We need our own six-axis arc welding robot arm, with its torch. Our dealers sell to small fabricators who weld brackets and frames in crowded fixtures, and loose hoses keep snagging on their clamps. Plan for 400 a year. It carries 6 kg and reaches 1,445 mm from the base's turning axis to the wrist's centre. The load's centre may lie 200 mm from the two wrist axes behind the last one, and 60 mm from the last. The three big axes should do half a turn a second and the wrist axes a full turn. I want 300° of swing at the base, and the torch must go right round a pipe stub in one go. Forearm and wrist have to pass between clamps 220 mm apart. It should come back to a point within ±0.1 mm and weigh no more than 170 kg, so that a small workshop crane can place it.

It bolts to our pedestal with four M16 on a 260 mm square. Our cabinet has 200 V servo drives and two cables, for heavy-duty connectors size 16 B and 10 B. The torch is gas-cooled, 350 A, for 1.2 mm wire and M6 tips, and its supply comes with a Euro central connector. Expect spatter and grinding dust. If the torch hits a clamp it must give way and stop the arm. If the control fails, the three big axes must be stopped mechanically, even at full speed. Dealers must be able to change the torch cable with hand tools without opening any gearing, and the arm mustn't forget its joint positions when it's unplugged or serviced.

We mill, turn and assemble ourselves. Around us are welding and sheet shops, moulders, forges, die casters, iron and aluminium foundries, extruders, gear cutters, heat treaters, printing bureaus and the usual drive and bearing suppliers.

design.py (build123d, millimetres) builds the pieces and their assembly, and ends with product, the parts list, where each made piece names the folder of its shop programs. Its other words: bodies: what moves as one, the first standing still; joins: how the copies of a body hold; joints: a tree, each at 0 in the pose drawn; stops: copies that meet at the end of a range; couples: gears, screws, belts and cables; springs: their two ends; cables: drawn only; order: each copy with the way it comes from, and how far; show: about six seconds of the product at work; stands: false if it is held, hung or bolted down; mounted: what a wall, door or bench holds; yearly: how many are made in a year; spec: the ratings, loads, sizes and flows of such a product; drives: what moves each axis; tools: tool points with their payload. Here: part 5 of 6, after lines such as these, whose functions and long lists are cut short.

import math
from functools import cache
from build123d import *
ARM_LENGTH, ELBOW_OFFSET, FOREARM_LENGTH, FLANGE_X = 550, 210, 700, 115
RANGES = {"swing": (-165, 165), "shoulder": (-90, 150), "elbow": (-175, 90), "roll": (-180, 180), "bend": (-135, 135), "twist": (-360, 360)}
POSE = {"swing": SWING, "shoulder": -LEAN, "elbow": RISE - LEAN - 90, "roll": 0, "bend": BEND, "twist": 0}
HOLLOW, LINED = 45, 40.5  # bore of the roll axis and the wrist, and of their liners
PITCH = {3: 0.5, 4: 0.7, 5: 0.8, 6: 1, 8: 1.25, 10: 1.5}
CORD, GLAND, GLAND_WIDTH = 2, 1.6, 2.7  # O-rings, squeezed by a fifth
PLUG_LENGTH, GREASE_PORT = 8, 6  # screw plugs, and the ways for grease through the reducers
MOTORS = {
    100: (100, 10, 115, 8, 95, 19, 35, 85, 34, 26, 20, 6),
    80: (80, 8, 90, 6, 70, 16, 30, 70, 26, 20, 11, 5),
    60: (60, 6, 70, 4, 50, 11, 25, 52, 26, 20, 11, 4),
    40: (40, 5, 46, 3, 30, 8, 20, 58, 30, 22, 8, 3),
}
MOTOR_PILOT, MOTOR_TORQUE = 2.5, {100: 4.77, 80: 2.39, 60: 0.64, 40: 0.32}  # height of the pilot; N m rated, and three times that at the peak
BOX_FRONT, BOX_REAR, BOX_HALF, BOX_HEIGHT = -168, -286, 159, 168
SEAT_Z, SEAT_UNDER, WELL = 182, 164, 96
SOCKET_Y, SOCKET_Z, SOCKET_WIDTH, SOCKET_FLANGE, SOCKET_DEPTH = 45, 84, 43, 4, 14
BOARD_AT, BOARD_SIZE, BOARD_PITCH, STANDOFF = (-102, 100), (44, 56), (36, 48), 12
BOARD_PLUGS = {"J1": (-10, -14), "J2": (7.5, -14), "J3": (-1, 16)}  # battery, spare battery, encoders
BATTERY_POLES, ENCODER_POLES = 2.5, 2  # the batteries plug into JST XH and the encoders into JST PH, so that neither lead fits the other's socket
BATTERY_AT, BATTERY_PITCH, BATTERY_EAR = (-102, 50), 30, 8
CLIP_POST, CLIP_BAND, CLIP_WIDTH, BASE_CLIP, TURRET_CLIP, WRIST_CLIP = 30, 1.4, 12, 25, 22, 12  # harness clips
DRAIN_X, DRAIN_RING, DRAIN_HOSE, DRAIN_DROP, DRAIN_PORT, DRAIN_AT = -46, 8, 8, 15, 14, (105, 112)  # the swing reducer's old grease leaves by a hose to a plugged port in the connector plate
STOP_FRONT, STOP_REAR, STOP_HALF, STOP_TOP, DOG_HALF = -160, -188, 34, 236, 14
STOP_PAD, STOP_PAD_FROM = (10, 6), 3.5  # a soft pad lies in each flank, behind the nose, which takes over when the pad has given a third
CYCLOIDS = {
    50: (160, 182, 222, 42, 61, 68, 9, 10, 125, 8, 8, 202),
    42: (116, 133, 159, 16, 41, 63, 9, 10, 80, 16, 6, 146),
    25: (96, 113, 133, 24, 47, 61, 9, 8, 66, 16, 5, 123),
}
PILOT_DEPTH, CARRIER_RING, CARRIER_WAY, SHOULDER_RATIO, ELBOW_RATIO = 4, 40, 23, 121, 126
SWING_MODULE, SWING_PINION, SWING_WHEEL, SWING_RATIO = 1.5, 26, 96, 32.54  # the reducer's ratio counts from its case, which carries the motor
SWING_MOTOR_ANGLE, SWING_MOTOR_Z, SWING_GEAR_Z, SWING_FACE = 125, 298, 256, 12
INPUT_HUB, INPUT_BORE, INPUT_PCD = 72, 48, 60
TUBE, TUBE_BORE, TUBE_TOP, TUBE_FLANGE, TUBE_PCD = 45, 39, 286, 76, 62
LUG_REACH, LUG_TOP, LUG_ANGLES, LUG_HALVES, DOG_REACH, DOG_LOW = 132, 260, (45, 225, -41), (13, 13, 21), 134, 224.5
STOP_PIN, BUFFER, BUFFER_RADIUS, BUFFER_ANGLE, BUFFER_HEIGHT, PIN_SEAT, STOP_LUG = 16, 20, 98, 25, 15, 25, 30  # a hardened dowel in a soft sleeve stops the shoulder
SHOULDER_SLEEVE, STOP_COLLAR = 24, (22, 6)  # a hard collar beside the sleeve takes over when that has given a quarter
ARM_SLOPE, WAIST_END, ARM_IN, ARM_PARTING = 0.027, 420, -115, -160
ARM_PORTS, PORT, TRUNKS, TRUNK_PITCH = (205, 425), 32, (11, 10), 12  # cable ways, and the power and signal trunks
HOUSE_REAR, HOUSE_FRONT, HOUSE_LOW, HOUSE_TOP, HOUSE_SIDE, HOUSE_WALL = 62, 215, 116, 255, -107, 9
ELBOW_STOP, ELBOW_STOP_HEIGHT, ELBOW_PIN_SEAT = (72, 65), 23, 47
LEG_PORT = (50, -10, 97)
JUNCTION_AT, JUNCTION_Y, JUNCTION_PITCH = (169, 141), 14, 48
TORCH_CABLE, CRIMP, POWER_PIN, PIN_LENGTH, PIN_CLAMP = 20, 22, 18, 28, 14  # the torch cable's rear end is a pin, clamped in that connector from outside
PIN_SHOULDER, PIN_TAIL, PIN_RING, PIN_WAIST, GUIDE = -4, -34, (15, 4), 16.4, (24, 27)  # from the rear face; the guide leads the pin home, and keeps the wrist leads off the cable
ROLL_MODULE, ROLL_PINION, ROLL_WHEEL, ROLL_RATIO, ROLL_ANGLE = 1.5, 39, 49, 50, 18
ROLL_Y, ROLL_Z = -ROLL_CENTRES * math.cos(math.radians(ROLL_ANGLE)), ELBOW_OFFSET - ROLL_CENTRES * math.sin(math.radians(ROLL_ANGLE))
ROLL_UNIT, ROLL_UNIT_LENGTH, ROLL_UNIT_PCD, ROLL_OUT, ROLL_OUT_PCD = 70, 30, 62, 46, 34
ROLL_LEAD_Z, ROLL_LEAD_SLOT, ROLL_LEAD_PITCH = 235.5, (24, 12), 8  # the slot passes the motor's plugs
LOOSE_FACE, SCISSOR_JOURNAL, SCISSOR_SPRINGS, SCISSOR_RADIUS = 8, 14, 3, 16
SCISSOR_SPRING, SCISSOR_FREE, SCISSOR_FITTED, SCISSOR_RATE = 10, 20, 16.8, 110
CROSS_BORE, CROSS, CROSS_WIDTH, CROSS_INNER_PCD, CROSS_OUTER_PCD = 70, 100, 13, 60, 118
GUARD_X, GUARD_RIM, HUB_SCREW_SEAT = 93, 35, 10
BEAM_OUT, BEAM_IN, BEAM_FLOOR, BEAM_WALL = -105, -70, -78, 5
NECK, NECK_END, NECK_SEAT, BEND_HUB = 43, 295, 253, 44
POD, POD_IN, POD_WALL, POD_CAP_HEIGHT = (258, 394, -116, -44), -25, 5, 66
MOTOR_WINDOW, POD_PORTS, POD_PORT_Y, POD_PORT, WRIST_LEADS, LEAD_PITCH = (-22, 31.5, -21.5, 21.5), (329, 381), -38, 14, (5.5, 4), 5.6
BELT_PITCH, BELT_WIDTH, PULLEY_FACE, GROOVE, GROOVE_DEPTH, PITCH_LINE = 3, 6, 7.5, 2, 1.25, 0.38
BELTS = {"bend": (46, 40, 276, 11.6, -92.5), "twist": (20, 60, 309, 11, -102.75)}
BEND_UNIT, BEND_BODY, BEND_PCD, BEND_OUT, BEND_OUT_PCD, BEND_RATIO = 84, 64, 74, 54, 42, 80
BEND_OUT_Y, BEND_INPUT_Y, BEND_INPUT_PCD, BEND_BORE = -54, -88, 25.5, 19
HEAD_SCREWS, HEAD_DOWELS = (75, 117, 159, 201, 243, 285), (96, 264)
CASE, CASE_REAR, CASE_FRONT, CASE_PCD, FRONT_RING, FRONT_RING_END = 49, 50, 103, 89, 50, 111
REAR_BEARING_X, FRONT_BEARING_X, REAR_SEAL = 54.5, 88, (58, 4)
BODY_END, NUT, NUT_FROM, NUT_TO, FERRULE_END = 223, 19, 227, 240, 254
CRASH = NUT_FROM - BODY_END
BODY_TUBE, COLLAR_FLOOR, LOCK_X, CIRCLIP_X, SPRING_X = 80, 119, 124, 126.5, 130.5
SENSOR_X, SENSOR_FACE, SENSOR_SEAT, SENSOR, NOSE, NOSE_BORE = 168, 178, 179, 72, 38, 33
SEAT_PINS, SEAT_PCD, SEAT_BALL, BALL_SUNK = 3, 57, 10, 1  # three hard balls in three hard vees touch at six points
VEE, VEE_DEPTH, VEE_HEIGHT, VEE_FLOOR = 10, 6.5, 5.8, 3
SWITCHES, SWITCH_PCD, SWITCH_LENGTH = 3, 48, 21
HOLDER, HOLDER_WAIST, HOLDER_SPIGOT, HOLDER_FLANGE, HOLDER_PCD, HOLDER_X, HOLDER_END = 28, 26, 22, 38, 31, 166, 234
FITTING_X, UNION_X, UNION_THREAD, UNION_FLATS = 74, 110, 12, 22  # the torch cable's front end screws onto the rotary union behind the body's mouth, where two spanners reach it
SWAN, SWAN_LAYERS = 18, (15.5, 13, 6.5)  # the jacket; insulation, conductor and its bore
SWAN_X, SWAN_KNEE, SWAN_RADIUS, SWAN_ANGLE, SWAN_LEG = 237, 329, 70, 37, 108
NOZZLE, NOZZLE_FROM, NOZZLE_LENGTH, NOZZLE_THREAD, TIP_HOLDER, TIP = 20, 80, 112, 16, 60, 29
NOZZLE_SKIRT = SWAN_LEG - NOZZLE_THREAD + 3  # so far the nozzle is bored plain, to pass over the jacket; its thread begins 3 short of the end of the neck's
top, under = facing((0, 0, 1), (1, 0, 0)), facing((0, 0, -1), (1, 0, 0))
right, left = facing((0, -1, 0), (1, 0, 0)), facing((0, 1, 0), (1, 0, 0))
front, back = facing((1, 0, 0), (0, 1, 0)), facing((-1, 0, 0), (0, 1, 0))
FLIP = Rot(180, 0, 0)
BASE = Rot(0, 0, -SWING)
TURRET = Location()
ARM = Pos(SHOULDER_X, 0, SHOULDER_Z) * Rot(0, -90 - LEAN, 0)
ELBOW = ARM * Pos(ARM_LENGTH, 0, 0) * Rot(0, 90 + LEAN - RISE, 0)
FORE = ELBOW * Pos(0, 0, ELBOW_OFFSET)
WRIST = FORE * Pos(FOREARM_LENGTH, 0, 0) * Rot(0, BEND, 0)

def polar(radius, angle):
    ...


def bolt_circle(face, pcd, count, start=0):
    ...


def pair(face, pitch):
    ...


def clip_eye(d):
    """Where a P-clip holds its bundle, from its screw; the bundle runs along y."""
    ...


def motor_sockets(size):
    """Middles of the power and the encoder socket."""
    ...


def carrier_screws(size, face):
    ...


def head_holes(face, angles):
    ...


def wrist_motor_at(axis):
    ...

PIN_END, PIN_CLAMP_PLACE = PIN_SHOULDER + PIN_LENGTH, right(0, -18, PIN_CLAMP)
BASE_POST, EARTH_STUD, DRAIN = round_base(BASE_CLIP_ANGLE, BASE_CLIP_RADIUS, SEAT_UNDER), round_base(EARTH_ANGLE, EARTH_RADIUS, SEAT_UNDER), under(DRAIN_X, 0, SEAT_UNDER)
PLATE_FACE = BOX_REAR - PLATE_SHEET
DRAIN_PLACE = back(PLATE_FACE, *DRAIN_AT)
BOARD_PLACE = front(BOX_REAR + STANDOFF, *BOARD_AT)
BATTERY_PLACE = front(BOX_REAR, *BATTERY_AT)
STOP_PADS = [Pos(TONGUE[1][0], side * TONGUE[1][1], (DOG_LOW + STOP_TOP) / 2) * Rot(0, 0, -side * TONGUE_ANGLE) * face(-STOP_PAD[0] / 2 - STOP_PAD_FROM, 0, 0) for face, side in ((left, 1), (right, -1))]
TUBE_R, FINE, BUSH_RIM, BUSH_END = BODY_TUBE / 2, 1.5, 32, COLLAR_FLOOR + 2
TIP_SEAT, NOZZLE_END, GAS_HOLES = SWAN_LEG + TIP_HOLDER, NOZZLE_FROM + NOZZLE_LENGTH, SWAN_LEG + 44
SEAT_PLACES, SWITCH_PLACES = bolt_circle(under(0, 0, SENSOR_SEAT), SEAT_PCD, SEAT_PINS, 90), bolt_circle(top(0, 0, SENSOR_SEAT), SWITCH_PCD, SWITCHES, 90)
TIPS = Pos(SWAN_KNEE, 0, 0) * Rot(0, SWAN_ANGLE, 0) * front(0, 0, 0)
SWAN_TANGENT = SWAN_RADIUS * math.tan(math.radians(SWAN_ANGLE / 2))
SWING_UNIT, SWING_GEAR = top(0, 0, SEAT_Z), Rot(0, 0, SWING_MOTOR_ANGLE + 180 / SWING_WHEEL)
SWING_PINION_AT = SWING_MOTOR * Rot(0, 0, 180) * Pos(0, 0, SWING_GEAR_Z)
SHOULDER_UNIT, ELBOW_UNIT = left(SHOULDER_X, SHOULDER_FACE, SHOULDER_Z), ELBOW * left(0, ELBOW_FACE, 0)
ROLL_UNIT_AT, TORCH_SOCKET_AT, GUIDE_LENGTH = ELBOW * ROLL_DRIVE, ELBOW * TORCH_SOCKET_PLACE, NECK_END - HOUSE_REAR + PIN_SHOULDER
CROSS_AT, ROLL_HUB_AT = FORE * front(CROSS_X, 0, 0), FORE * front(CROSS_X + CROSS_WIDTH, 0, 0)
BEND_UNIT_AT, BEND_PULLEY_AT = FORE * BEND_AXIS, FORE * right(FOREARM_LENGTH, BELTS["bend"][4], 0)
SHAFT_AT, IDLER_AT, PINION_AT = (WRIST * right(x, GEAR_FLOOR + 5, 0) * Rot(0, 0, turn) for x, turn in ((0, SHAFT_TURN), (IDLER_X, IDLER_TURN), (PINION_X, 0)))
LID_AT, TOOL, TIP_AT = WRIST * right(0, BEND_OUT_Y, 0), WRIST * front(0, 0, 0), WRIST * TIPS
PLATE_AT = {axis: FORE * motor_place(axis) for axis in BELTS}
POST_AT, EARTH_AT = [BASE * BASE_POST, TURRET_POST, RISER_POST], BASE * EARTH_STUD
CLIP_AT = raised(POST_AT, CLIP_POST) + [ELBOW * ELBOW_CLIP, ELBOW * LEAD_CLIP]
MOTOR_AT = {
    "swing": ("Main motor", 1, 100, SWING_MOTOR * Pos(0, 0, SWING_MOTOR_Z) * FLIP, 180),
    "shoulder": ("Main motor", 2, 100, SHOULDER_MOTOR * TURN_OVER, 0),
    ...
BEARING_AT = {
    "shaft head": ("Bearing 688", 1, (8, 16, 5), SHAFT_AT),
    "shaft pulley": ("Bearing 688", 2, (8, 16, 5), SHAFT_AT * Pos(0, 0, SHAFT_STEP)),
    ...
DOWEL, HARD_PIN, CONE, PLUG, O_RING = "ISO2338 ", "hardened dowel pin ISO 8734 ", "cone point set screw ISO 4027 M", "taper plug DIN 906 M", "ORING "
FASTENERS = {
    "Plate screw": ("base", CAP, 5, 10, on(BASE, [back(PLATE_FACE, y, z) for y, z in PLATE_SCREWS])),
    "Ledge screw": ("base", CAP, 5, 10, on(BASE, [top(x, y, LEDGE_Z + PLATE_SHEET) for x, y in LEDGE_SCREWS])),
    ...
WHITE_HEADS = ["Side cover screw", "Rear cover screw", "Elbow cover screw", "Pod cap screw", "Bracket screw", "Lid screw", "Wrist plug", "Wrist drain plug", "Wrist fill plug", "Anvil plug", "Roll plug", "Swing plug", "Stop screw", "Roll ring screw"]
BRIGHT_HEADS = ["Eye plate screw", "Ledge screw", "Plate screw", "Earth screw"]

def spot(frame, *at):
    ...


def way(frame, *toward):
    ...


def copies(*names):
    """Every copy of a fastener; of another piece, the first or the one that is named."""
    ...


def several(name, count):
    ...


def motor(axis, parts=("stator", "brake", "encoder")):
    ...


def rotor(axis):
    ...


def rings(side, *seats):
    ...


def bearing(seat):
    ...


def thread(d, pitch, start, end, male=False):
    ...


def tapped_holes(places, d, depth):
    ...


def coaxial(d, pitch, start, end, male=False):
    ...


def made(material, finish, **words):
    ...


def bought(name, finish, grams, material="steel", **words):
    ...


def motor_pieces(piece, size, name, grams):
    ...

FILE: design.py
def cycloid_pieces(piece, size, name, grams, **input_words):
    screw = CYCLOIDS[size][7]
    return {f"{piece} case": bought(name, WHITE, 0.38 * grams), f"{piece} input": bought(name, "steel", 0.04 * grams, **input_words),
            f"{piece} carrier": bought(name, "steel", 0.58 * grams, threads=tapped_holes(carrier_screws(size, under(0, 0, 0)), screw, 2 * screw))}


def fastener_piece(name):
    _, kind, d, length, _ = FASTENERS[name]
    if kind == O_RING:
        return {"bought": f"{kind}{d}x{length}", "finish": "black rubber", "material": "rubber FKM" if FASTENERS[name][0] in ("neck", "cable end") else "rubber NBR"}
    finish = WHITE if name in WHITE_HEADS else "zinc steel" if name in BRIGHT_HEADS else "steel" if kind in (DOWEL, HARD_PIN) else "blackened steel"
    own = {PLUG: {"material": "steel", "grams": 2, "threads": [coaxial(d, length, 0, -PLUG_LENGTH, True)]},
           CONE: {"material": "steel", "grams": 1.4, "threads": [coaxial(d, PITCH.get(d), 0, 0.375 * d - length, True)]},
           HARD_PIN: {"material": "bearing steel 100Cr6", "grams": round(0.00617 * d * d * length)}}
    return {"bought": f"{kind}{d}x{length}", "finish": finish, **own.get(kind, {})}


WHITE, BLACK, COVER_PLASTIC = "white paint", "black paint", "ABS V0"
IRON, CAST_ALLOY, ALLOY, STEEL, GEAR_STEEL, BRASS = "ductile iron", "aluminium A356", "aluminium 6061-T6", "mild steel S235", "case-hardening steel 16MnCr5", "brass C360"
TEMPERED, STAINLESS = "alloy steel 42CrMo4", "stainless steel 304"  # 42CrMo4 comes at 30 HRC; the twist spur gears' flanks bear 550 MPa of its 750 at rated torque
MADE = {
    "Base": made(IRON, WHITE),
    "Connector plate": made("steel DC01", WHITE),
    "Battery board": made("FR4", "green plastic"),
    "Swing stop": made("structural steel S355", WHITE),
    "Cable tube": made("steel C45", "blackened steel"),
    "Tube liner": made("PA12", "white plastic"),
    "Swing wheel": made(GEAR_STEEL, "steel"),
    "Swing pinion": made(GEAR_STEEL, "steel"),
    "Turret": made(IRON, WHITE),
    "Conduit elbow": made("PA12", "black plastic"),
    "Lower arm": made(IRON, WHITE),
    "Shoulder cap": made(COVER_PLASTIC, "white plastic"),
    "Elbow cap": made(COVER_PLASTIC, "white plastic"),
    "Arm bracket": made(ALLOY, WHITE),
    "Eye plate": made(STEEL, WHITE),
    "Elbow housing": made(CAST_ALLOY, WHITE),
    "Elbow motor cover": made(COVER_PLASTIC, "white plastic"),
    "Side cover": made("aluminium 5052-H32", WHITE),
    "Ring clamp": made(ALLOY, WHITE),
    "Top clamp": made(ALLOY, WHITE),
    "Rear cover": made(COVER_PLASTIC, "white plastic"),
    "Roll adapter": made(ALLOY, "aluminium"),
    "Roll pinion": made(GEAR_STEEL, "steel"),
    "Loose pinion": made(GEAR_STEEL, "steel"),
    "Roll shaft": made(GEAR_STEEL, "steel"),
    "Roll guard": made("PA12", "white plastic"),
    "Roll hub": made("steel C45", "steel"),
    "Roll ring": made(ALLOY, WHITE),
    "Forearm": made(CAST_ALLOY, WHITE),
    "Belt cover": made(CAST_ALLOY, "#222222 paint"),
    "Pod cap": made(COVER_PLASTIC, "white plastic"),
    "Motor plate": made(STEEL, "zinc steel"),
    "Bend motor pulley": made(ALLOY, "aluminium"),
    "Twist motor pulley": made(ALLOY, "aluminium"),
    "Bend pulley": made(ALLOY, "aluminium"),
    "Twist pulley": made(ALLOY, "aluminium"),
    **{name: made(STAINLESS, "stainless steel") for name in ("Bend motor flange", "Twist motor flange", "Bend pulley flange", "Twist pulley flange")},
    "Wrist head": made(CAST_ALLOY, WHITE),
    "Gear plate": made("steel DC01", WHITE),
    "Gear lid": made(ALLOY, WHITE),
    "Twist shaft": made(TEMPERED, "steel"),
    "Idler post": made(GEAR_STEEL, "steel"),
    "Twist idler": made(TEMPERED, "steel"),
    "Twist wheel": made(TEMPERED, "steel"),
    "Crown pinion": made(GEAR_STEEL, "steel"),
    "Tool flange": made(GEAR_STEEL, "steel"),
    "Front ring": made(ALLOY, WHITE),
    "Torch collar": made(ALLOY, BLACK),
    "Wrist bush": made("acetal (POM)", "black plastic"),
    "Torch sleeve": made("stainless steel 303", "stainless steel"),
    "Torch body": made(ALLOY, BLACK),
    "Nose bush": made("phenolic laminate", "black plastic"),
    "Crash spring": made("spring steel", "steel"),
    "Sensor plate": made("phenolic laminate", "brown plastic"),
    "Neck holder": made(BRASS, BLACK, threads=[coaxial(HOLDER, FINE, NUT_FROM + 1, HOLDER_END, True)]),  # its black is an insulating epoxy coat
}
SERVO = "AC servo motor {} W 200 V with shaft seal, 24 V brake and absolute encoder"
ROLL_REDUCER, BEND_REDUCER = f"flat strain wave reducer size 20, {ROLL_RATIO}:1, with output bearing", f"flat hollow strain wave reducer size 17, {BEND_RATIO}:1, with output bearing, output drilled to order"
TORCH_NECK = f"gas-cooled robot torch neck 350 A, {SWAN_ANGLE} degrees, with insulated jacket and covered union nut"
ROTARY_UNION = "endless rotary union for a torch cable, M16 x 1.5: 350 A, gas, wire and two 24 V signals"
CROSS_ROLLER = f"crossed roller bearing {CROSS_BORE} x {CROSS} x {CROSS_WIDTH}, split outer ring, 27.7 kN"
BOUGHT = {
    **motor_pieces("Main motor", 100, SERVO.format(1500), 5900),
    **motor_pieces("Elbow motor", 80, SERVO.format(750), 2900),
    **motor_pieces("Roll motor", 60, SERVO.format(200), 1200),
    **motor_pieces("Wrist motor", 40, SERVO.format(100), 700),
    **cycloid_pieces("Swing reducer", 50, f"hollow cycloidal reducer size 50, {SWING_RATIO}:1", 14600, threads=tapped_holes(bolt_circle(Pos(0, 0, SWING_GEAR_Z - SEAT_Z), INPUT_PCD, 6), 5, 12)),
    **cycloid_pieces("Shoulder reducer", 42, f"cycloidal reducer size 42, {SHOULDER_RATIO}:1", 6300),
    **cycloid_pieces("Elbow reducer", 25, f"cycloidal reducer size 25, {ELBOW_RATIO}:1", 3800),
    "Roll reducer housing": bought(ROLL_REDUCER, "steel", 380),
    "Roll reducer output": bought(ROLL_REDUCER, "steel", 180, threads=tapped_holes(bolt_circle(Pos(0, 0, ROLL_UNIT_LENGTH), ROLL_OUT_PCD, 6), 4, 10)),
    "Roll wave generator": bought(ROLL_REDUCER, "steel", 90),
    "Bend reducer housing": bought(BEND_REDUCER, WHITE, 600),
    "Bend reducer output": bought(BEND_REDUCER, "steel", 200, threads=tapped_holes(head_holes(Pos(0, 0, BEND_OUT_Y - BEAM_IN), HEAD_SCREWS), 4, 9)),
    "Bend wave generator": bought(BEND_REDUCER, "steel", 70, threads=tapped_holes(bolt_circle(under(0, 0, BEND_INPUT_Y - BEAM_IN), BEND_INPUT_PCD, 6), 3, 7)),
    "Roll bearing outer ring": bought(CROSS_ROLLER, "steel", 200),
    "Roll bearing inner ring": bought(CROSS_ROLLER, "steel", 150),
    **{f"{name} {side} ring": {"bought": name.upper()} if size[0] < 50 else bought(f"thin ball {name.lower()}, {size[0]} x {size[1]} x {size[2]}", "steel", size[0] * size[2] / 13)
       for name, _, size, _ in BEARING_AT.values() for side in ("inner", "outer")},
    "Tube seal": bought("shaft seal 45 x 62 x 8 NBR", "black rubber", 18, "rubber NBR"),
    "Roll seal": bought("shaft seal 80 x 95 x 8 NBR", "black rubber", 28, "rubber NBR"),
    "Roll shaft seal": bought("shaft seal 50 x 62 x 7 NBR", "black rubber", 13, "rubber NBR"),
    "Flange rear seal": bought("shaft seal 50 x 58 x 4 NBR", "black rubber", 5, "rubber NBR"),
    "Twist shaft seal": bought("shaft seal 10 x 19 x 4 NBR", "black rubber", 1.5, "rubber NBR"),
    "Scissor spring": bought(f"die spring JIS B 5012 extra heavy {SCISSOR_SPRING} x {SCISSOR_FREE}, {SCISSOR_RATE} N/mm, free length {SCISSOR_FREE}", "brown paint", 5, "spring steel"),
    "Pinion washer": bought("washer DIN 440 5.5 x 18 x 2", "zinc steel", 3.6),
    "Mesh shim": bought("shim ring 57 x 65, picked from 0.3 to 0.7 in steps of 0.02", "steel", 3),
    "Preload shim": bought("shim ring 70 x 78, picked from 0.3 to 0.7 in steps of 0.02", "steel", 3.6),
    "Slot grommet": bought(f"split two-cable grommet with strain relief, for a {ROLL_LEAD_SLOT[0]} x {ROLL_LEAD_SLOT[1]} slot", "light grey rubber", 2.5, "rubber NBR"),
    "Flange seal": bought("shaft seal 60 x 72 x 7 NBR", "black rubber", 16, "rubber NBR"),
    **{f"{axis.title()} belt": bought(f"timing belt HTD {BELTS[axis][2] * BELT_PITCH}-3M-{BELT_WIDTH}", "black rubber", 13, "rubber CR") for axis in BELTS},
    "Pulley key": bought("parallel key DIN 6885 A 2 x 2 x 6", "steel", 0.2),
    "Wheel key": bought("parallel key DIN 6885 A 3 x 3 x 8", "steel", 0.5),
    "Pulley washer": bought("washer 3.2 x 12 x 1", "zinc steel", 0.8),
    "Pulley spacer": bought("shim washer 8 x 12 x 1", "steel", 0.5),
    "Standoff": bought("hexagon standoff M3 x 12", "brass", 2, "brass", threads=[coaxial(3, PITCH[3], 0, STANDOFF)]),
    "Clip post": bought(f"male-female hexagon standoff M5 x {CLIP_POST} + 8", "brass", 13, "brass", threads=[coaxial(5, PITCH[5], 0, -8, True), coaxial(5, PITCH[5], CLIP_POST, CLIP_POST - 10)]),
    **{name: bought(f"nylon P-clip {d} mm, {CLIP_WIDTH} wide, M5", "black plastic", 0.09 * d, "PA6") for name, d in (
        ("Base cable clamp", BASE_CLIP), ("Riser cable clamp", BASE_CLIP), ("Turret cable clamp", TURRET_CLIP), ("Elbow cable clamp", TURRET_CLIP), ("Lead clamp", WRIST_CLIP))},
    "Drain elbow": bought(f"push-in swivel elbow M8 x 1 for grease hose {DRAIN_HOSE}", "nickel", 18, "brass", threads=[coaxial(8, 1, 0, -8, True)]),
    "Drain port": bought(f"push-in bulkhead union M{DRAIN_PORT} x 1 for grease hose {DRAIN_HOSE}, tapped M8 x 1", "nickel", 26, "brass", threads=[coaxial(DRAIN_PORT, 1, 0, -20, True), coaxial(8, 1, 6, 4 - PLUG_LENGTH)]),
    "Port nut": bought(f"bulkhead nut M{DRAIN_PORT} x 1", "nickel", 3, "brass", threads=[coaxial(DRAIN_PORT, 1, 0, 4)]),
    "Earth terminal": bought("crimp ring terminal M5, 1.5-2.5 mm2", "tin", 0.9, "copper"),
    "Earth washer": {"bought": "DIN137 M5", "finish": "zinc steel"},
    "Eye plate washer": {"bought": "ISO7089 M8", "finish": "zinc steel"},
    "Grommet": bought(f"split two-cable grommet with strain relief, for a {PORT} hole", "light grey rubber", 9, "rubber NBR"),
    "Pod grommet": bought(f"split two-cable grommet with strain relief, for a {POD_PORT} hole", "light grey rubber", 1.5, "rubber NBR"),
    "Shoulder buffer": bought(f"polyurethane sleeve {SHOULDER_SLEEVE} x {BUFFER_HEIGHT - STOP_COLLAR[1]}, for a {STOP_PIN} pin", "dark grey plastic", 3, "TPU"),
    "Stop collar": bought(f"hardened press-on bush {STOP_PIN} x {STOP_COLLAR[0]} x {STOP_COLLAR[1]}", "steel", 8, "bearing steel 100Cr6"),
    "Elbow buffer": bought(f"polyurethane sleeve {BUFFER} x {ELBOW_STOP_HEIGHT}, for a {STOP_PIN} pin", "dark grey plastic", 3, "TPU"),
    "Stop pad": bought(f"polyurethane buffer strip {STOP_PAD[1]} x {STOP_TOP - DOG_LOW}, cut to {STOP_PAD[0]}", "dark grey plastic", 0.8, "TPU"),
    "Power socket": bought("heavy-duty connector size 16 B, 40 contacts and earth, 500 V 16 A, shell on its earth pin", "grey paint", 230, "aluminium A380"),
    "Signal socket": bought("heavy-duty connector size 10 B, 42 contacts and earth, 250 V 10 A", "grey paint", 190, "aluminium A380"),
    "Encoder battery": bought("backup battery 3.6 V in a hard case, with plug", "dark grey plastic", 25, "PA6", threads=tapped_holes(pair(Pos(0, 0, BATTERY_EAR) * Rot(0, 0, 90), BATTERY_PITCH), 3, BATTERY_EAR)),
    "Junction block": bought("keyed harness connector block with M4 inserts, 250 V 15 A", "dark grey plastic", 70, "PA6", threads=tapped_holes(pair(under(0, 0, 0), JUNCTION_PITCH), 4, 9)),
    "Torch socket": bought(f"Euro central torch connector 350 A, insulated, with a clamp for a power pin of {POWER_PIN}", "black plastic", 190, "brass", threads=tapped_holes([PIN_CLAMP_PLACE], 8, 9)),
    "Cable guide": bought(f"nylon tube {GUIDE[0]} x {GUIDE[1]}, cut to {GUIDE_LENGTH}", "black plastic", 31, "PA6"),
    "Cable pin": bought(f"power pin {POWER_PIN} of a torch cable, crimped, 350 A, with gas way and two signal rings", "brass", 130, "brass"),
    "Cable fitting": bought(f"end fitting M16 x 1.5 of a torch cable, crimped, 350 A, flats {UNION_FLATS}, with two signal rings", "brass", 85, "brass", threads=[coaxial(16, FINE, 0, -UNION_THREAD - GLAND)]),
    "Cable terminal": bought(ROTARY_UNION, "brass", 75, "brass", threads=[coaxial(16, FINE, 0, 13, True)]),
    "Cable swivel": bought(ROTARY_UNION, "brass", 120, "brass", threads=[coaxial(16, FINE, UNION_X - HOLDER_X - UNION_THREAD, UNION_X - HOLDER_X, True)]),
    "Seat pin": bought(f"rest pin with ball head {SEAT_BALL}, shank 4 m6 x 6, hardened to 60 HRC and ground", "steel", 2, "bearing steel 100Cr6"),
    "Vee seat": bought(f"vee insert {VEE} x {VEE_HEIGHT} for kinematic mounts, hardened to 60 HRC and ground", "steel", 2.5, "bearing steel 100Cr6"),
    "Spring circlip": bought("circlip for bores DIN 472 72 x 2.5", "blackened steel", 18, "spring steel", flexible=True),
    "Spring washer": bought("support washer DIN 988 56 x 72 x 1.5", "steel", 19),
    "Neck conductor": bought(TORCH_NECK, "copper", 235, "copper", threads=[thread(10, PITCH[10], spot(TIPS, 0, 0, SWAN_LEG), spot(TIPS, 0, 0, SWAN_LEG - 14))]),
    "Neck insulation": bought(TORCH_NECK, "white plastic", 24, "PTFE"),
    "Swan neck": bought(TORCH_NECK, "blackened steel", 98, "stainless steel", threads=[thread(SWAN, 1, spot(TIPS, 0, 0, SWAN_LEG), spot(TIPS, 0, 0, SWAN_LEG - NOZZLE_THREAD), True)]),
    "Neck ferrule": bought(TORCH_NECK, "black plastic", 4, "PPS-GF40"),
    "Neck nut": bought(TORCH_NECK, "brass", 28, "brass", threads=[coaxial(HOLDER, FINE, NUT_FROM + 1, SWAN_X)]),
    "Nut cover": bought(TORCH_NECK, "black plastic", 7, "PPS-GF40"),
    "Tip holder": bought("tip holder with gas holes, M10 to M6, flats 11", "brass", 45, "brass", threads=[coaxial(10, PITCH[10], SWAN_LEG - 11, SWAN_LEG - 3, True), coaxial(6, PITCH[6], TIP_SEAT, TIP_SEAT - 11)]),
    "Nozzle insulator": bought("ceramic nozzle insulator, 1200 C", "white plastic", 6, "ceramic"),
    "Contact tip": bought("contact tip M6 for 1.2 mm wire, CuCrZr, flats 7", "nickel", 12, "copper", threads=[coaxial(6, PITCH[6], TIP_SEAT - 8, TIP_SEAT - 2, True)]),
    "Gas nozzle": bought(f"screw-on gas nozzle M{SWAN} x 1, bore 16, black chromed copper", "blackened steel", 98, "copper", threads=[coaxial(SWAN, 1, NOZZLE_SKIRT, SWAN_LEG + 2)]),
    "Crash switch": bought("plunger switch M5, 24 V 20 mA, closed while pressed", "stainless steel", 3, "stainless steel", threads=[coaxial(5, PITCH[5], -SWITCH_LENGTH, -1.2, True)]),
}

NECK_PARTS = ["Neck conductor", "Neck insulation", "Swan neck", "Neck ferrule", "Neck nut", "Nut cover"]
BODIES = {
    "base": ["Base"],
    "turret": ["Turret", "Swing reducer case", "Tube seal", "Conduit elbow", "Clip post-2", "Clip post-3", "Turret cable clamp", "Riser cable clamp", "Shoulder reducer case", *motor("swing"), *motor("shoulder")],
    "swing input": ["Swing reducer input", "Swing wheel"],
    "swing rotor": [*rotor("swing"), "Swing pinion"],
    "shoulder rotor": [*rotor("shoulder"), "Shoulder reducer input"],
    "arm": ["Lower arm", "Shoulder reducer carrier", "Elbow reducer carrier", "Shoulder cap", "Elbow cap", "Arm bracket-1", "Arm bracket-2", "Eye plate", *several("Eye plate washer", 2), "Shoulder buffer", "Stop collar", "Grommet-1", "Grommet-2"],
    "elbow": ["Elbow housing", "Elbow reducer case", "Elbow motor cover", "Elbow buffer", "Side cover", "Ring clamp", "Top clamp", "Junction block", "Torch socket", "Cable guide", "Cable pin", "Rear cover", "Grommet-3",
              "Elbow cable clamp", "Lead clamp", "Slot grommet", "Roll adapter", "Roll shaft seal", "Roll reducer housing", "Roll bearing outer ring", "Roll ring", "Roll seal", *motor("elbow"), *motor("roll")],
    "elbow rotor": [*rotor("elbow"), "Elbow reducer input"],
    "roll pinion": ["Roll pinion", "Roll reducer output", "Loose pinion", "Pinion washer", *several("Scissor spring", SCISSOR_SPRINGS)],  # the halves shift by no more than the mesh's play, 0.24 degrees
    "roll rotor": [*rotor("roll"), "Roll wave generator"],
    "forearm": ["Forearm", "Roll shaft", "Roll bearing inner ring", "Roll hub", "Roll guard", "Belt cover", "Pod cap", *several("Pod grommet", 2), *several("Motor plate", 2),
                "Bend belt", "Twist belt", "Bend reducer housing", *motor("bend"), *motor("twist")],
    "bend input": ["Bend wave generator", "Bend pulley", "Bend pulley flange", "Twist shaft seal", *rings("outer", "shaft pulley")],
    "bend rotor": [*rotor("bend"), "Bend motor pulley", "Bend motor flange", "Pulley washer-2"],
    "head": ["Wrist head", "Bend reducer output", "Gear plate", "Gear lid", "Idler post", "Front ring", "Flange seal", "Flange rear seal", "Mesh shim", "Preload shim", *rings("inner", "idler"), *rings("outer", "shaft head", "pinion head", "pinion lid", "flange rear", "flange front")],
    "crown pinion": ["Crown pinion", "Twist wheel", "Wheel key", *rings("inner", "pinion head", "pinion lid")],
    "twist idler": ["Twist idler", *rings("outer", "idler")],
    "twist shaft": ["Twist shaft", "Twist pulley", "Twist pulley flange", "Pulley spacer", "Pulley key", "Pulley washer", *rings("inner", "shaft head", "shaft pulley")],
    "twist rotor": [*rotor("twist"), "Twist motor pulley", "Twist motor flange", "Pulley washer-3"],
    "flange": ["Tool flange", "Torch collar", "Wrist bush", "Torch sleeve", "Torch body", "Nose bush", "Spring circlip", "Spring washer", *several("Seat pin", SEAT_PINS), "Crash spring", *rings("inner", "flange rear", "flange front")],
    "neck": ["Neck holder", "Sensor plate", *several("Vee seat", SEAT_PINS), *several("Crash switch", SWITCHES), "Cable terminal", *NECK_PARTS, "Tip holder", "Nozzle insulator", "Contact tip", "Gas nozzle"],
    "cable end": ["Cable swivel", "Cable fitting"],
}
PRESSED = [
    ("Tube seal", "Turret"), ("Roll seal", "Roll ring"), ("Roll shaft seal", "Elbow housing"), ("Flange seal", "Front ring"), ("Flange rear seal", "Wrist head"), ("Twist shaft seal", "Bend wave generator"),
    *zip(("Shoulder cap", "Elbow cap"), copies("Cap O-ring")), *[(ring, "Lower arm") for ring in copies("Cap O-ring")], *[(pin, "Base") for pin in copies("Stop dowel")],
    ("Shoulder stop pin", "Lower arm"), ("Shoulder buffer", "Shoulder stop pin"), ("Stop collar", "Shoulder stop pin"), ("Elbow stop pin", "Elbow housing"), ("Elbow buffer", "Elbow stop pin"), ("Roll dowel", "Roll shaft"), ("Cable guide", "Torch socket"),
    ("Grommet-1", "Lower arm"), ("Grommet-2", "Lower arm"), ("Grommet-3", "Elbow housing"), ("Slot grommet", "Elbow housing"), ("Pod grommet-1", "Forearm"), ("Pod grommet-2", "Forearm"),
    ("Idler post", "Wrist head"), ("Twist wheel", "Crown pinion"), ("Twist pulley", "Twist shaft"), *[(pin, "Wrist head") for pin in copies("Head dowel", "Lid dowel")],
    ("Tool dowel", "Tool flange"), ("Collar dowel", "Torch collar"), *[(pin, "Torch body") for pin in several("Seat pin", SEAT_PINS)], ("Nose bush", "Torch body"), ("Holder dowel", "Neck holder"), ("Clocking pin", "Neck holder"),
    *zip(rings("inner", *BEARING_AT), ("Twist shaft", "Twist shaft", "Idler post", "Crown pinion", "Crown pinion", "Tool flange", "Tool flange")),
    *zip(rings("outer", "shaft pulley", "idler"), ("Bend pulley", "Twist idler")),
]


def hinge(name, parent, body, frame):
    limits = {"range": [end - POSE[name] for end in RANGES[name]]} if name in RANGES else {}
    return {"name": name, "type": "hinge", "on": parent, "moves": body, "at": spot(frame, 0, 0, 0), "axis": way(frame, 0, 0, 1), **limits}


def couple(follows, drive, ratio, follower, driver, **words):
    return {"follows": follows, "drive": drive, "ratio": ratio, "between": copies(follower, driver), **words}


def belt_ratio(axis):
    return BELTS[axis][1] / BELTS[axis][0]


def drive(joint, ratio, efficiency, rated, peak, speed, **words):
    """What the motor gives through its gearing, or what the gearing bears (rated, peak) if that is less."""
    gives = MOTOR_TORQUE[MOTOR_AT[joint][2]] * ratio * efficiency
    return {"joint": joint, "by": motor(joint, ["stator", "rotor"]), "rated": min(rated, int(gives)), "peak": min(peak, int(3 * gives)), "speed": speed, "brake": True, **words}


def put(names, frame, travel):
    """They come down the frame's z axis."""
    return {"put": copies(*names), "from": way(frame, 0, 0, 1), "travel": travel}


def first(*names):
    return {"put": copies(*names)}


def screw(name, travel=0):
    _, kind, _, length, places = FASTENERS[name]
    return put([name], places[0], travel or (PLUG_LENGTH if kind == PLUG else length) + 25)


def stretched(name):
    """Belts, and O-rings in outside grooves, are opened out and laid over."""
    return {"put": copies(name), "in_place": "opened"}


def group(name, *steps):
    return {"group": name, "steps": list(steps)}


UP, DOWN, OUTSIDE, INSIDE = top(0, 0, 0), under(0, 0, 0), right(0, 0, 0), left(0, 0, 0)
AHEAD, BEHIND, ALONG_TOOL, INTO_TOOL = FORE * front(0, 0, 0), FORE * back(0, 0, 0), TOOL, TOOL * FLIP
REAR, INTO_BOX = BASE * back(0, 0, 0), BASE * front(0, 0, 0)
ORDER = [
    first("Base"), screw("Drain O-ring", 60),
    group("swing gear", first("Swing reducer carrier", "Swing reducer case", "Swing reducer input"), stretched("Swing case O-ring"), put(["Swing wheel"], UP, 30), screw("Swing wheel screw"),
          put(["Turret"], UP, 60), screw("Swing case screw", 80), screw("Tube O-ring")),
    put(["@swing gear"], UP, 80), screw("Swing carrier screw", 190), put(["Drain elbow"], DOWN, 200), put(["Cable tube"], DOWN, 300), screw("Tube screw", 180), put(["Tube seal"], UP, 300), screw("Swing plug"),
    put(["Tube liner"], DOWN, 300), screw("Liner screw", 180),
    put(["Clip post-1"], DOWN, 200), put(["Base cable clamp"], DOWN, 170), screw("Base clip screw", 160), put(["Earth terminal"], DOWN, 180), put(["Earth washer"], DOWN, 180), screw("Earth screw", 190),
    screw("Stop dowel"), group("swing stop", first("Swing stop"), *[put([pad], BASE * at, 10) for pad, at in zip(several("Stop pad", 2), STOP_PADS)]),
    put(["@swing stop"], UP, 60), screw("Stop screw"),
    group("swing motor", first(*motor("swing"), *rotor("swing")), put(["Swing pinion"], DOWN, 50), screw("Swing pinion screw")),
    screw("Swing motor O-ring", 260), put(["@swing motor"], UP, 270), screw("Swing motor screw", 180), put(["Conduit elbow"], UP, 250), screw("Conduit screw"),
    group("shoulder reducer", first("Shoulder reducer case", "Shoulder reducer carrier"), stretched("Shoulder case O-ring"), screw("Shoulder carrier O-ring")),
    put(["@shoulder reducer"], OUTSIDE, 100), screw("Shoulder case screw"),
    group("shoulder motor", first(*motor("shoulder"), *rotor("shoulder")), put(["Shoulder reducer input"], OUTSIDE, 50), screw("Shoulder draw screw")),
    screw("Shoulder motor O-ring", 260), put(["@shoulder motor"], INSIDE, 300), screw("Shoulder motor screw", 180), screw("Shoulder plug"),
    put(["Clip post-2", "Clip post-3"], INSIDE, 30), put(["Turret cable clamp", "Riser cable clamp"], INSIDE, 20), screw("Turret clip screw"),
    group("arm", first("Lower arm"), put(["Grommet-1", "Grommet-2"], INSIDE, 20), screw("Shoulder stop pin"), put(["Shoulder buffer"], INSIDE, 20), put(["Stop collar"], INSIDE, 20), screw("Cap O-ring", 60), screw("Outlet plug", 60),
          put(["Arm bracket-1", "Arm bracket-2"], OUTSIDE, 30), screw("Bracket screw", 80), put(["Eye plate"], OUTSIDE, 30), put(several("Eye plate washer", 2), OUTSIDE, 20), screw("Eye plate screw")),
    put(["@arm"], OUTSIDE, 120), screw("Shoulder carrier screw"), put(["Shoulder cap"], OUTSIDE, 50),
    group("elbow motor", first(*motor("elbow"), *rotor("elbow")), put(["Elbow reducer input"], OUTSIDE, 50), screw("Elbow draw screw")),
    group("roll drive", first("Roll adapter"), screw("Roll motor O-ring"), put(motor("roll") + rotor("roll"), BEHIND, 40), screw("Roll motor screw", 120), put(["Roll wave generator"], AHEAD, 30), screw("Roll draw screw"),
          put(["Roll reducer housing", "Roll reducer output"], AHEAD, 30), screw("Roll unit screw"), stretched("Roll unit O-ring"), put(["Roll pinion"], AHEAD, 20), screw("Roll pinion screw"),
          put(several("Scissor spring", SCISSOR_SPRINGS), AHEAD, 20), put(["Loose pinion"], AHEAD, 20), put(["Pinion washer"], AHEAD, 10), screw("Loose pinion screw")),
    group("spindle", first("Roll shaft"), screw("Roll dowel"), put(["Roll bearing outer ring", "Roll bearing inner ring"], AHEAD, 50), put(["Roll hub"], AHEAD, 40), screw("Hub screw")),
    group("roll ring", first("Roll ring"), put(["Roll seal"], AHEAD, 20), screw("Roll ring O-ring")),
    group("torch socket", first("Torch socket"), put(["Cable guide"], AHEAD, 30)),
    group("elbow reducer", first("Elbow reducer case", "Elbow reducer carrier"), stretched("Elbow case O-ring"), screw("Elbow carrier O-ring")),
    group("elbow", first("Elbow housing"), put(["@elbow reducer"], OUTSIDE, 60), screw("Elbow case screw"), screw("Elbow plug", 110), screw("Elbow motor O-ring", 110),
          put(["@elbow motor"], INSIDE, 200), screw("Elbow motor screw", 140), {"put": ["Lead clamp-1"], "path": [[0, -15, 0], [40 * step for step in way(ELBOW, 1, 0, 0)], [0, -130, 0]]},
          put(["Elbow clip screw-2"], OUTSIDE, 140), put(["Junction block"], OUTSIDE, 150), screw("Junction screw"), put(["Grommet-3"], BEHIND, 20),
          screw("Elbow stop pin"), put(["Elbow buffer"], OUTSIDE, 40), put(["Elbow cable clamp"], CLIP_AT[3], 30), put(["Elbow clip screw-1"], CLIP_AT[3], 30),
          put(["Roll shaft seal"], AHEAD, 150), put(["@spindle"], AHEAD, 150), put(["@roll ring"], AHEAD, 40), screw("Roll ring screw"),
          put(["Slot grommet"], BEHIND, 20), put(["@roll drive"], BEHIND, 200), screw("Adapter screw", 140), screw("Roll plug"),
          # The split pinion went in on its setting pin, which is drawn before this plug goes in through the side window
          {"put": ["Setting plug-1"], "path": [[20 * step for step in way(ELBOW, 1, 0, 0)], [0, -60, 0]]},
          put(["@torch socket"], BEHIND, 260), screw("Torch socket screw")),
    put(["@elbow"], INSIDE, 300), screw("Elbow carrier screw", 80), put(["Elbow cap"], OUTSIDE, 70),
    put(["Forearm"], AHEAD, 60), screw("Neck screw", 100), put(["Roll guard"], AHEAD, 220), screw("Guard screw"), put(several("Pod grommet", 2), FORE, 15),
    put(["Bend reducer housing", "Bend reducer output", "Bend wave generator"], INSIDE, 60), screw("Bend unit screw"), put(["Twist shaft seal"], INSIDE, 30),
    group("flange", first("Tool flange"), put(bearing("flange rear"), INTO_TOOL, 20), put(bearing("flange front"), ALONG_TOOL, 40), screw("Tool dowel")),
    group("front ring", first("Front ring"), put(["Flange seal"], ALONG_TOOL, 20), stretched("Front ring O-ring")),
    group("crown pinion", first("Crown pinion"), put(bearing("pinion head"), OUTSIDE, 30), put(["Wheel key"], PINION_AT * front(0, 0, 0), 10), put(["Twist wheel"], OUTSIDE, 30), put(bearing("pinion lid"), OUTSIDE, 20)),
    group("idler", first("Twist idler"), put(bearing("idler"), INSIDE, 20), put(["Idler post"], INSIDE, 20)),
    group("twist shaft", first("Twist shaft"), put(bearing("shaft head"), INSIDE, 20)),
    group("head", first("Wrist head"), put(["Flange rear seal"], ALONG_TOOL, 70), put(["Mesh shim"], ALONG_TOOL, 70), put(["@flange"], ALONG_TOOL, 70), put(["Preload shim"], ALONG_TOOL, 40),
          put(["@front ring"], ALONG_TOOL, 40), screw("Front ring screw"), put(["@crown pinion"], OUTSIDE, 40), put(["@twist shaft"], OUTSIDE, 40),
          put(["@idler"], OUTSIDE, 40), screw("Head dowel"), screw("Lid dowel"), put(["Gear plate"], OUTSIDE, 70), put(["Gear lid"], OUTSIDE, 70), screw("Lid screw"), screw("Wrist plug"), screw("Wrist drain plug"), screw("Wrist fill plug")),
    put(["@head"], INSIDE, 100), screw("Head screw", 60),
    # An anvil through the port in the head's hub backs the twist shaft while bearing and pulley are pressed on
    put(["Bend pulley flange"], OUTSIDE, 40), put(["Bend pulley"], OUTSIDE, 40), screw("Bend pulley screw"), put(bearing("shaft pulley"), OUTSIDE, 30), put(["Pulley spacer"], OUTSIDE, 20),
    put(["Pulley key"], SHAFT_AT * front(0, 0, 0), 10), put(["Twist pulley flange"], OUTSIDE, 30), put(["Twist pulley"], OUTSIDE, 30), put(["Pulley washer"], OUTSIDE, 20), screw("Twist pulley screw"), screw("Anvil plug"),
    *[step for k, axis in enumerate(BELTS) for step in (
        group(f"{axis} motor", first(f"Motor plate-{k + 1}"), put(motor(axis) + rotor(axis), INSIDE, 40), screw(f"{axis.title()} motor screw", 130), put([f"{axis.title()} motor pulley"], OUTSIDE, 30)),
        put([f"@{axis} motor"], OUTSIDE, 160))],

    screw("Motor plate screw"), *[step for k, axis in enumerate(BELTS) for step in (
        stretched(f"{axis.title()} belt"), put([f"{axis.title()} motor flange"], OUTSIDE, 20), put([f"Pulley washer-{k + 2}"], OUTSIDE, 20), screw(f"{axis.title()} end screw"))],
    put(["Belt cover"], OUTSIDE, 40), screw("Belt cover screw", 70), put(["Pod cap"], INSIDE, 90), screw("Pod cap screw", 80),
    group("side cover", first("Side cover"), put(["Ring clamp"], OUTSIDE, 20), screw("Ring clamp screw")),
    put(["Top clamp"], ELBOW, 40), screw("Top clamp screw"), put(["@side cover"], OUTSIDE, 40), screw("Side cover screw"),
    put(["Rear cover"], BEHIND, 140), screw("Rear cover screw", 140), put(["Elbow motor cover"], INSIDE, 60), screw("Elbow cover screw", 60),
    group("connectors", first("Connector plate"), put(["Power socket", "Signal socket"], REAR, 50), screw("Socket screw"), put(several("Standoff", 4), INTO_BOX, 40), screw("Standoff screw"),
          put(["Battery board"], INTO_BOX, 40), screw("Board screw"), put(["Encoder battery"], INTO_BOX, 40), screw("Battery screw"),
          put(["Drain port"], REAR, 40), put(["Port nut"], INTO_BOX, 40), screw("Drain plug")),
    put(["@connectors"], REAR, 60), screw("Plate screw"), screw("Ledge screw"),
    group("collar", first("Torch collar"), screw("Collar dowel")),
    put(["@collar"], ALONG_TOOL, 30), screw("Collar screw"), put(["Wrist bush"], ALONG_TOOL, 100), screw("Bush screw"),
    group("sensor plate", first("Sensor plate"), put(several("Vee seat", SEAT_PINS), ALONG_TOOL, 20)),
    group("sensor", first("Neck holder"), screw("Clocking pin"), screw("Holder dowel"), put(["@sensor plate"], INTO_TOOL, 20), screw("Holder screw"), screw("Terminal O-ring"),
          put(["Cable terminal", "Cable swivel"], INTO_TOOL, 30)),
    group("cable fitting", first("Cable fitting"), screw("Fitting O-ring")),
    # The spring is held down under a press while its circlip goes in
    group("torch body", first("Torch body"), put(["Nose bush"], ALONG_TOOL, 20), put(several("Seat pin", SEAT_PINS), INTO_TOOL, 70), put(["@sensor"], INTO_TOOL, 120), put(several("Crash switch", SWITCHES), INTO_TOOL, 70),
          screw("Switch nut", 60), put(["Crash spring"], INTO_TOOL, 80), put(["Spring washer"], INTO_TOOL, 40), put(["Spring circlip"], INTO_TOOL, 40), put(["Torch sleeve"], INTO_TOOL, 80),
          put(["@cable fitting"], INTO_TOOL, 30)),
    # The torch cable, screwed to the closed cartridge, goes pin first through the wrist and the guide into the socket. To change it, undo the pin's clamp and the lock screws, and draw it out forward
    group("cable pin", first("Cable pin"), stretched("Pin O-ring")), put(["@cable pin"], AHEAD, 280),
    put(["@torch body"], ALONG_TOOL, 70), *[put([name], at, 20) for name, at in zip(copies("Lock screw"), FASTENERS["Lock screw"][4])], screw("Pin clamp screw", 70),
    screw("Ferrule O-ring", 40), put(NECK_PARTS, ALONG_TOOL, 40), put(["Tip holder"], TIP_AT, 30), put(["Nozzle insulator"], TIP_AT, 90), put(["Contact tip"], TIP_AT, 20), put(["Gas nozzle"], TIP_AT, 130),
]


# ---- Harness
X, Y, Z, NOT_X, NOT_Y, NOT_Z = (1, 0, 0), (0, 1, 0), (0, 0, 1), (-1, 0, 0), (0, -1, 0), (0, 0, -1)
TORCH_SLACK = 55  # the torch cable lies in a bow, which it gives up as the wrist bends
# Free loops between the clamps take the twist of swing and roll: 0.9 m at 180 degrees a metre, and 0.5 m at 360, in torsion-rated robot cable
SWING_LOOP = [((*polar(radius, angle), z), (*polar(1, angle - 90 - inward), slope)) for angle, radius, z, inward, slope in (
    (25, 114, 100, -5, -0.2), (-50, 118, 70, 0, -0.2), (-125, 114, 42, 5, -0.15), (-190, 92, 26, 25, 0), (-235, 45, 34, 60, 0.5))] + [((0, 0, 105), Z)]
ROLL_LOOP = [((92, -20, 145), (0, -1, -0.1)), ((98, -48, 140), (0.1, -1, -0.3)), ((98, -70, 114), (-0.1, 0, -1)), ((92, -49, 91), (-0.2, 1, 0)), ((85, -25, 114), (-0.1, 0.3, 1))]
SWING_LAY, ROLL_LAY, LOOSE_LAY = -105, -45, 1.15
POLES = ["red rubber", "black rubber"]
FRAMES = {"base": BASE, "turret": TURRET, "arm": ARM, "elbow": ELBOW, "forearm": FORE, "head": WRIST, "flange": WRIST, "neck": WRIST, "cable end": WRIST}


def via(body, at, toward, frame=None):
    return [body, spot(frame or FRAMES[body], *at), way(frame or FRAMES[body], *toward)]


def cable(d, *through, finish="black rubber"):
    return {"d": d, "finish": finish, "through": list(through)}


def plug(body, axis, socket, toward):
    """The end of a lead on a motor's power (0) or encoder (1) socket; toward is in the motor's frame."""
    _, _, size, frame, _ = MOTOR_AT[axis]
    half = Vector((0.15, 0.1)[socket] * size, MOTORS[size][10] / 2, (0.12 * size, (0.2 if size == 100 else 0.3) * MOTORS[size][8])[socket])
    return via(body, [middle - step * reach for middle, step, reach in zip(motor_sockets(size)[socket], toward, half)], toward, frame)


def clipped(body, clip, d, across, up=0):
    return [via(body, (across, end * CLIP_WIDTH / 2, up), NOT_Y, clip * clip_eye(d)) for end in (1, -1)]


def looped(body, clip, d, slot, points, twist):
    """Through a clip and on through a free loop of (place, direction). A lead keeps its slot in the bundle, which twists evenly by so many degrees."""
    frame, lead = FRAMES[body].inverse() * clip, clipped(body, clip, d, *slot)
    across, heading = Vector(way(frame, *X)), Vector(way(frame, *NOT_Y))
    for at, toward in points:
        toward = Vector(toward).normalized()
        across = across.rotate(Axis((0, 0, 0), heading.cross(toward)), heading.get_angle(toward)).rotate(Axis((0, 0, 0), toward), twist / len(points))
        lead.append(via(body, tuple(Vector(at) + (across * slot[0] + toward.cross(across) * slot[1]) * LOOSE_LAY), tuple(toward)))
        heading = toward
    return lead


def riser(socket, pin, approach, slot):
    """From a socket of the base, with slack to draw the plate off, through the base's clip, once round the drum and up the lined tube to the turret's clip."""
    y, lane = (SOCKET_Y, -SOCKET_Y)[socket], (1.45 * slot[0], 1.45 * slot[1])
    return [via("base", (PLATE_FACE + SOCKET_DEPTH, y, SOCKET_Z + pin), X), via("base", (BOX_FRONT + 8, *approach), X), *looped("base", CLIP_AT[0], BASE_CLIP, slot, SWING_LOOP, SWING_LAY),
            via("base", (*lane, SEAT_UNDER - 14), Z, TURRET), via("turret", (*lane, TUBE_TOP + 2), Z), *clipped("turret", CLIP_AT[2], BASE_CLIP, *slot)]


def trunk(side):
    """From the turret's clip, a loop behind the shoulder, the run inside the lower arm, and a loop round the elbow's hub."""
    (low, high), z = ARM_PORTS, side * TRUNK_PITCH / 2
    y = LEG_PORT[1] + z
    return [*clipped("turret", CLIP_AT[1], TURRET_CLIP, -0.9 * z), via("turret", (25 - z, 15 - z, 505), (-1, 1, 0.45)), via("turret", (-85 - z, 60 + z, 570), (-0.4, -0.2, 1)), via("arm", (low + 52, -36, 28 + z), (-0.6, -1, -0.45)),
            via("arm", (low, ARM_IN + 4, z), NOT_Y), via("arm", (low, ARM_IN - 14, z), NOT_Y), via("arm", (low + 44, -170, 16 + z), X), via("arm", (high - 44, -168, 16 + z), X),
            via("arm", (high, ARM_IN - 14, z), Y), via("arm", (high, ARM_IN + 4, z), Y), via("elbow", (-45, y - 20, -140), (-1, 0.3, 0.35)), via("elbow", (-112, y - 9, -40), (0.05, 0, 1)),
            *clipped("elbow", CLIP_AT[3], TURRET_CLIP, 0.9 * z), via("elbow", (LEG_PORT[0] - 5, y, LEG_PORT[2]), X), via("elbow", (105, y, LEG_PORT[2]), X),
            via("elbow", (JUNCTION_AT[0] - 12, y, JUNCTION_AT[1] - 14), (0.6, 0, 1))]


def through_roll(slot, lane):
    """From the junction through its clip, round a loop under the grease room, between the guide and the liner, and out of the forearm's neck."""
    side, height = polar((GUIDE[1] + LINED) / 4, lane)
    return [via("elbow", (JUNCTION_AT[0] - 19, -2 - 2 * slot[1], JUNCTION_AT[1] + 5 - 1.5 * slot[0]), NOT_X), *looped("elbow", CLIP_AT[4], WRIST_CLIP, slot, ROLL_LOOP, ROLL_LAY),
            via("elbow", (GUARD_X - 15, side, ELBOW_OFFSET + height - 18), Z), via("forearm", (GUARD_X + 3, side, height), X), via("forearm", (NECK_END + 3, side, height), X)]


def wrist_lead(axis, socket, slot, lane):
    x, down = POD_PORTS[axis == "bend"], POD_PORT_Y + LEAD_PITCH * (socket - 0.5)
    curve = {"twist": ((x, down - 2, wrist_motor_at(axis)[1] + 13), NOT_Z), "bend": ((x, down + 4.5, POD[3] - 14), (0, 1, -1))}[axis]
    inside = [via("forearm", *curve)] if socket else []
    below = [via("forearm", (NECK_END + 35, 3 - 6 * socket, -17 - 8 * socket), (1, -0.6, -0.1))] if axis == "bend" else []
    return cable(WRIST_LEADS[socket], *through_roll(slot, lane), *below, via("forearm", (x, down, POD[3] + 6), NOT_Z), via("forearm", (x, down, POD[3] - 4), NOT_Z), *inside,
                 plug("forearm", axis, socket, NOT_Z if socket else X))


def roll_lead(socket):
    """From the junction's end, over the pinion's dome and through the slot in the rear wall."""
    y, x = ROLL_Y + ROLL_LEAD_PITCH * (socket - 0.5), JUNCTION_AT[0] + 9 * socket
    past = [via("elbow", (10, ROLL_Y + 22, ROLL_LEAD_Z - 4), NOT_X)] if socket else []
    return cable(WRIST_LEADS[socket], via("elbow", (x, JUNCTION_Y - 60, JUNCTION_AT[1]), NOT_Y), via("elbow", (x, -74, 185), Z), via("elbow", (125, y, ROLL_LEAD_Z), NOT_X), via("elbow", (44, y, ROLL_LEAD_Z), NOT_X), *past,
                 plug("elbow", "roll", socket, NOT_X if socket else NOT_Z))


def switch_end(k, toward):
    return via("neck", (0, 0, -SWITCH_LENGTH), toward, TOOL * SWITCH_PLACES[k])


def switch_link(k):
    """From one crash switch to the next."""
    turn = 90 + (k + 0.5) * 360 / SWITCHES
    return cable(2, switch_end(k, NOT_Z), via("neck", (*polar(SWITCH_PCD / 2, turn), SENSOR_X - 24), (*polar(1, turn + 90), 0), TOOL), switch_end(k + 1, Z))


def switch_lead(k, side):
    """From one of the rotary union's two signal leads, on the flat between the first crash switch and the last, to that switch."""
    flat = TOOL * Rot(0, 0, 90 - 180 / SWITCHES)
    return cable(2, via("neck", (12, 2 * side, HOLDER_X - 8), X, flat), via("neck", (19, 2 * side, HOLDER_X - 15), NOT_Z, flat), via("neck", (15.5, 11.5 * side, SENSOR_X - 27), (-0.35, side, 0), flat), switch_end(k, Z))


# Rails, all from the controller's cabinet through the two sockets of the base:
#   200 V three-phase from one servo drive an axis: 9 A (28 A peak) in 1.5 mm2 swing and shoulder, on two contacts a phase; 4.5 A (14 A) in 0.75 elbow; 1.6 A (5 A) in 0.5 roll; 1 A (3 A) in 0.5 bend and twist
#   The power socket carries 24 contacts for the phases, 12 for the brakes, and earth; the signal socket 24 for the encoders, 6 for their screens and 2 for the stop circuit
#   Earth: the base by its own screw, the connector plate by the power socket's shell, turret, elbow and forearm by the earth cores of the motors on their bare seats; the trunks have a second sheath of PUR
#   24 V, 3 A from the brake outputs: one pair in each motor's power lead
#   5 V, 0.6 A from the drives' encoder ports: one serial line in each encoder lead; 3.6 V, 0.3 mA from the battery board, behind its diodes and fuse, keeps the turn counts
#   24 V, 20 mA stop circuit: by the torch cable and its rotary union through the three crash switches in series, and back the same way to the safety relay, which, like the cabinet's and the pendant's stop buttons, drops the drives' contactors and the arc
#   Welding current to 350 A, gas and wire from the feeder: through the torch socket, the power pin, the torch cable, 50 mm2, its end fitting and the rotary union; its liner leads the wire on to the tip; the work lead returns the current
CABLES = [
    cable(8, *riser(0, -20, (-18, 80), (2.3, 8.1)), via("turret", (12, 52, 358), (0.1, 1, 0)), plug("turret", "swing", 0, X)),
    cable(5, *riser(1, -18, (15, 70), (-5.2, 8.4)), via("turret", (12, 50, 384), (0.3, 0.7, 0.5)), plug("turret", "swing", 1, X)),
    cable(8, *riser(0, 22, (12, 90), (2.3, -8.1)), via("turret", (70, -22, 370), (1, -0.2, 0)), plug("turret", "shoulder", 0, NOT_X)),
    cable(5, *riser(1, 20, (0, 135), (-5.2, -8.4)), via("turret", (70, -4, 382), (1, 0.2, 0)), plug("turret", "shoulder", 1, NOT_X)),
    cable(TRUNKS[0], *riser(0, 2, (55, 85), (-6.9, 0)), *trunk(1)),
    cable(TRUNKS[1], *riser(1, 2, (-25, 90), (7.4, 0)), *trunk(-1)),
    cable(3.6, via("base", (PLATE_FACE + SOCKET_DEPTH, SOCKET_Y + 12, SOCKET_Z + 12), X), via("base", (-200, 42, 122), (1, -0.9, 0)), via("base", (-100, -40, 112), X), via("base", (32, 0, 26), NOT_Z, EARTH_AT), via("base", (17.8, 0, 2.6), NOT_X, EARTH_AT), finish="#9ab830 rubber"),
    cable(6, via("elbow", (JUNCTION_AT[0] - 19, -8, JUNCTION_AT[1] - 6), NOT_X), via("elbow", (92, -8, 90), (-0.7, 0, -1)), plug("elbow", "elbow", 0, NOT_Y)),
    cable(4, via("elbow", (JUNCTION_AT[0] - 19, 1, JUNCTION_AT[1] - 6), NOT_X), via("elbow", (92, 1, 90), (-0.7, 0, -1)), via("elbow", (50, -1, 45), (-1, 0, -0.9)), plug("elbow", "elbow", 1, NOT_Z)),
    roll_lead(0), roll_lead(1),
    wrist_lead("twist", 0, (2.2, 2.3), 230), wrist_lead("twist", 1, (-2.8, 2.8), 260), wrist_lead("bend", 0, (-2.2, -2.3), 320), wrist_lead("bend", 1, (2.8, -2.8), 290),
    cable(3, via("elbow", (JUNCTION_AT[0] - 19, -36, JUNCTION_AT[1] - 6), NOT_X), via("elbow", (104, -42, 122), NOT_X), via("elbow", (80, -36, 146), (0, 0.5, 1)), via("elbow", (88, -19.5, 196), (0.1, 0.1, 1)),
          via("elbow", (HOUSE_REAR + 14, -15.2, ELBOW_OFFSET), NOT_X)),
    switch_lead(0, 1), *[switch_link(k) for k in range(SWITCHES - 1)], switch_lead(SWITCHES - 1, -1),
    cable(TORCH_CABLE, via("elbow", (HOUSE_REAR - PIN_TAIL, 0, ELBOW_OFFSET), X), via("forearm", (NECK_END + 3, 0, 0), X), via("forearm", (455, TORCH_SLACK, 0), X), via("forearm", (FOREARM_LENGTH - 80, 0, 0), X),
          via("head", (CASE_REAR, 0, 0), X), via("cable end", (FITTING_X, 0, 0), X)),
    cable(3.5, via("neck", (FITTING_X, 0, 0), X), via("neck", (SWAN_KNEE - SWAN_TANGENT, 0, 0), X), via("neck", (0, 0, SWAN_TANGENT), Z, TIP_AT), via("neck", (0, 0, TIP_SEAT - 8), Z, TIP_AT), finish="steel"),
    cable(DRAIN_HOSE, via("base", (-18, 0, DRAIN_DROP), NOT_X, BASE * DRAIN), via("base", (BOX_FRONT, 45, 138), (-1, 0.5, -0.1)), via("base", (0, 0, -20), Z, BASE * DRAIN_PLACE), finish="white plastic"),
    *[cable(1.5, via("base", (BOARD_PLUGS["J1"][0] + pole, 0, 18), Z, BASE * BATTERY_PLACE), via("base", (BOARD_PLUGS["J1"][0] + pole, 18, 38), Y, BASE * BATTERY_PLACE),
            via("base", (BOARD_PLUGS["J1"][0] + pole, BOARD_PLUGS["J1"][1], 8), NOT_Z, BASE * BOARD_PLACE), finish=colour) for pole, colour in zip((0, BATTERY_POLES), POLES)],
    *[cable(1.5, via("base", (BOARD_PLUGS["J3"][0] + pole, BOARD_PLUGS["J3"][1], 7), Z, BASE * BOARD_PLACE), via("base", (BOX_REAR + 46, -78, 104 + pole), (0, 1, -0.4)),
            via("base", (PLATE_FACE + SOCKET_DEPTH, -SOCKET_Y - 11, SOCKET_Z + 6 + pole), NOT_X), finish=colour) for pole, colour in zip((0, ENCODER_POLES), POLES)],
]

SHOW = [{"move": dict(zip(RANGES, values)), "seconds": seconds, "steady": steady} for *values, seconds, steady in [
    (-26, 21, -19, -15, -43, 50, 0.8, False), (-27, 23, -29, -18, -57, 50, 0.4, False), (-16, 10, -40, -3, -62, 25, 0.8, True), (-3, 3, -45, 13, -64, 0, 0.8, True),
    (12, 5, -45, 29, -68, -25, 0.8, True), (10, 3, -35, 25, -54, -25, 0.4, False), (-160, 45, 25, -80, 10, 180, 1.2, False), (0, 0, 0, 0, 0, 0, 1.2, False),
]]

product = {
    "name": "Six-axis hollow-wrist arc welding robot with torch",
    "yearly": 400,
    "pieces": {**{name: {"folder": name.lower().replace(" ", "_"), **words} for name, words in MADE.items()}, **BOUGHT, **{name: fastener_piece(name) for name in FASTENERS}},
    "bodies": {body: copies(*names, *[name for name, row in FASTENERS.items() if row[0] == body]) for body, names in BODIES.items()},
    # The belt cover, the gear plate and the gear lid are bedded in liquid gasket, as is the roll reducer on its adapter; it isn't drawn
    "joins": [[*copies(a, b), "press"] for a, b in PRESSED] + [[pad, "Swing stop-1", "glue"] for pad in several("Stop pad", 2)]
    + [[seat, "Sensor plate-1", "glue"] for seat in several("Vee seat", SEAT_PINS)],
    # The six ranges are the controller's; the hard stops of swing, shoulder and elbow lie just beyond them
    "joints": [
        hinge("swing", "base", "turret", SWING_UNIT),
        hinge("swing input", "turret", "swing input", SWING_UNIT),
        hinge("swing rotor", "turret", "swing rotor", SWING_PINION_AT),
        hinge("shoulder", "turret", "arm", SHOULDER_UNIT),
        hinge("shoulder rotor", "turret", "shoulder rotor", SHOULDER_UNIT),
        hinge("elbow", "arm", "elbow", ELBOW_UNIT * FLIP),
        hinge("elbow rotor", "elbow", "elbow rotor", ELBOW_UNIT * FLIP),
        hinge("roll", "elbow", "forearm", CROSS_AT),
        hinge("roll pinion", "elbow", "roll pinion", ROLL_UNIT_AT),
        hinge("roll rotor", "elbow", "roll rotor", ROLL_UNIT_AT),
        hinge("bend", "forearm", "head", BEND_UNIT_AT),
        hinge("bend input", "forearm", "bend input", BEND_UNIT_AT),
        hinge("bend rotor", "forearm", "bend rotor", PLATE_AT["bend"] * FLIP),
        hinge("twist", "head", "flange", TOOL * Pos(0, 0, FRONT_BEARING_X)),
        hinge("crown pinion", "head", "crown pinion", PINION_AT),
        hinge("twist idler", "head", "twist idler", IDLER_AT),
        hinge("twist shaft", "head", "twist shaft", SHAFT_AT),
        hinge("twist rotor", "forearm", "twist rotor", PLATE_AT["twist"]),
        # The neck also tips off its seat to any side, by 4 degrees; only the straight push is listed
        {"name": "crash", "type": "slide", "on": "flange", "moves": "neck", "at": spot(TOOL, 0, 0, SENSOR_SEAT), "axis": way(TOOL, 0, 0, -1), "range": [0, CRASH]},
        hinge("swivel", "neck", "cable end", TOOL * Pos(0, 0, HOLDER_X - 20)),
    ],
    "stops": [{"joint": "crash", "at": 0, "between": ["Vee seat-1", "Seat pin-1"]}, {"joint": "crash", "at": CRASH, "between": ["Nut cover-1", "Nose bush-1"]}],
    "springs": [{"copy": "Crash spring-1", "from": ["flange", spot(TOOL, 0, 0, SPRING_X)], "to": ["neck", spot(TOOL, 0, 0, SENSOR_X)]}],
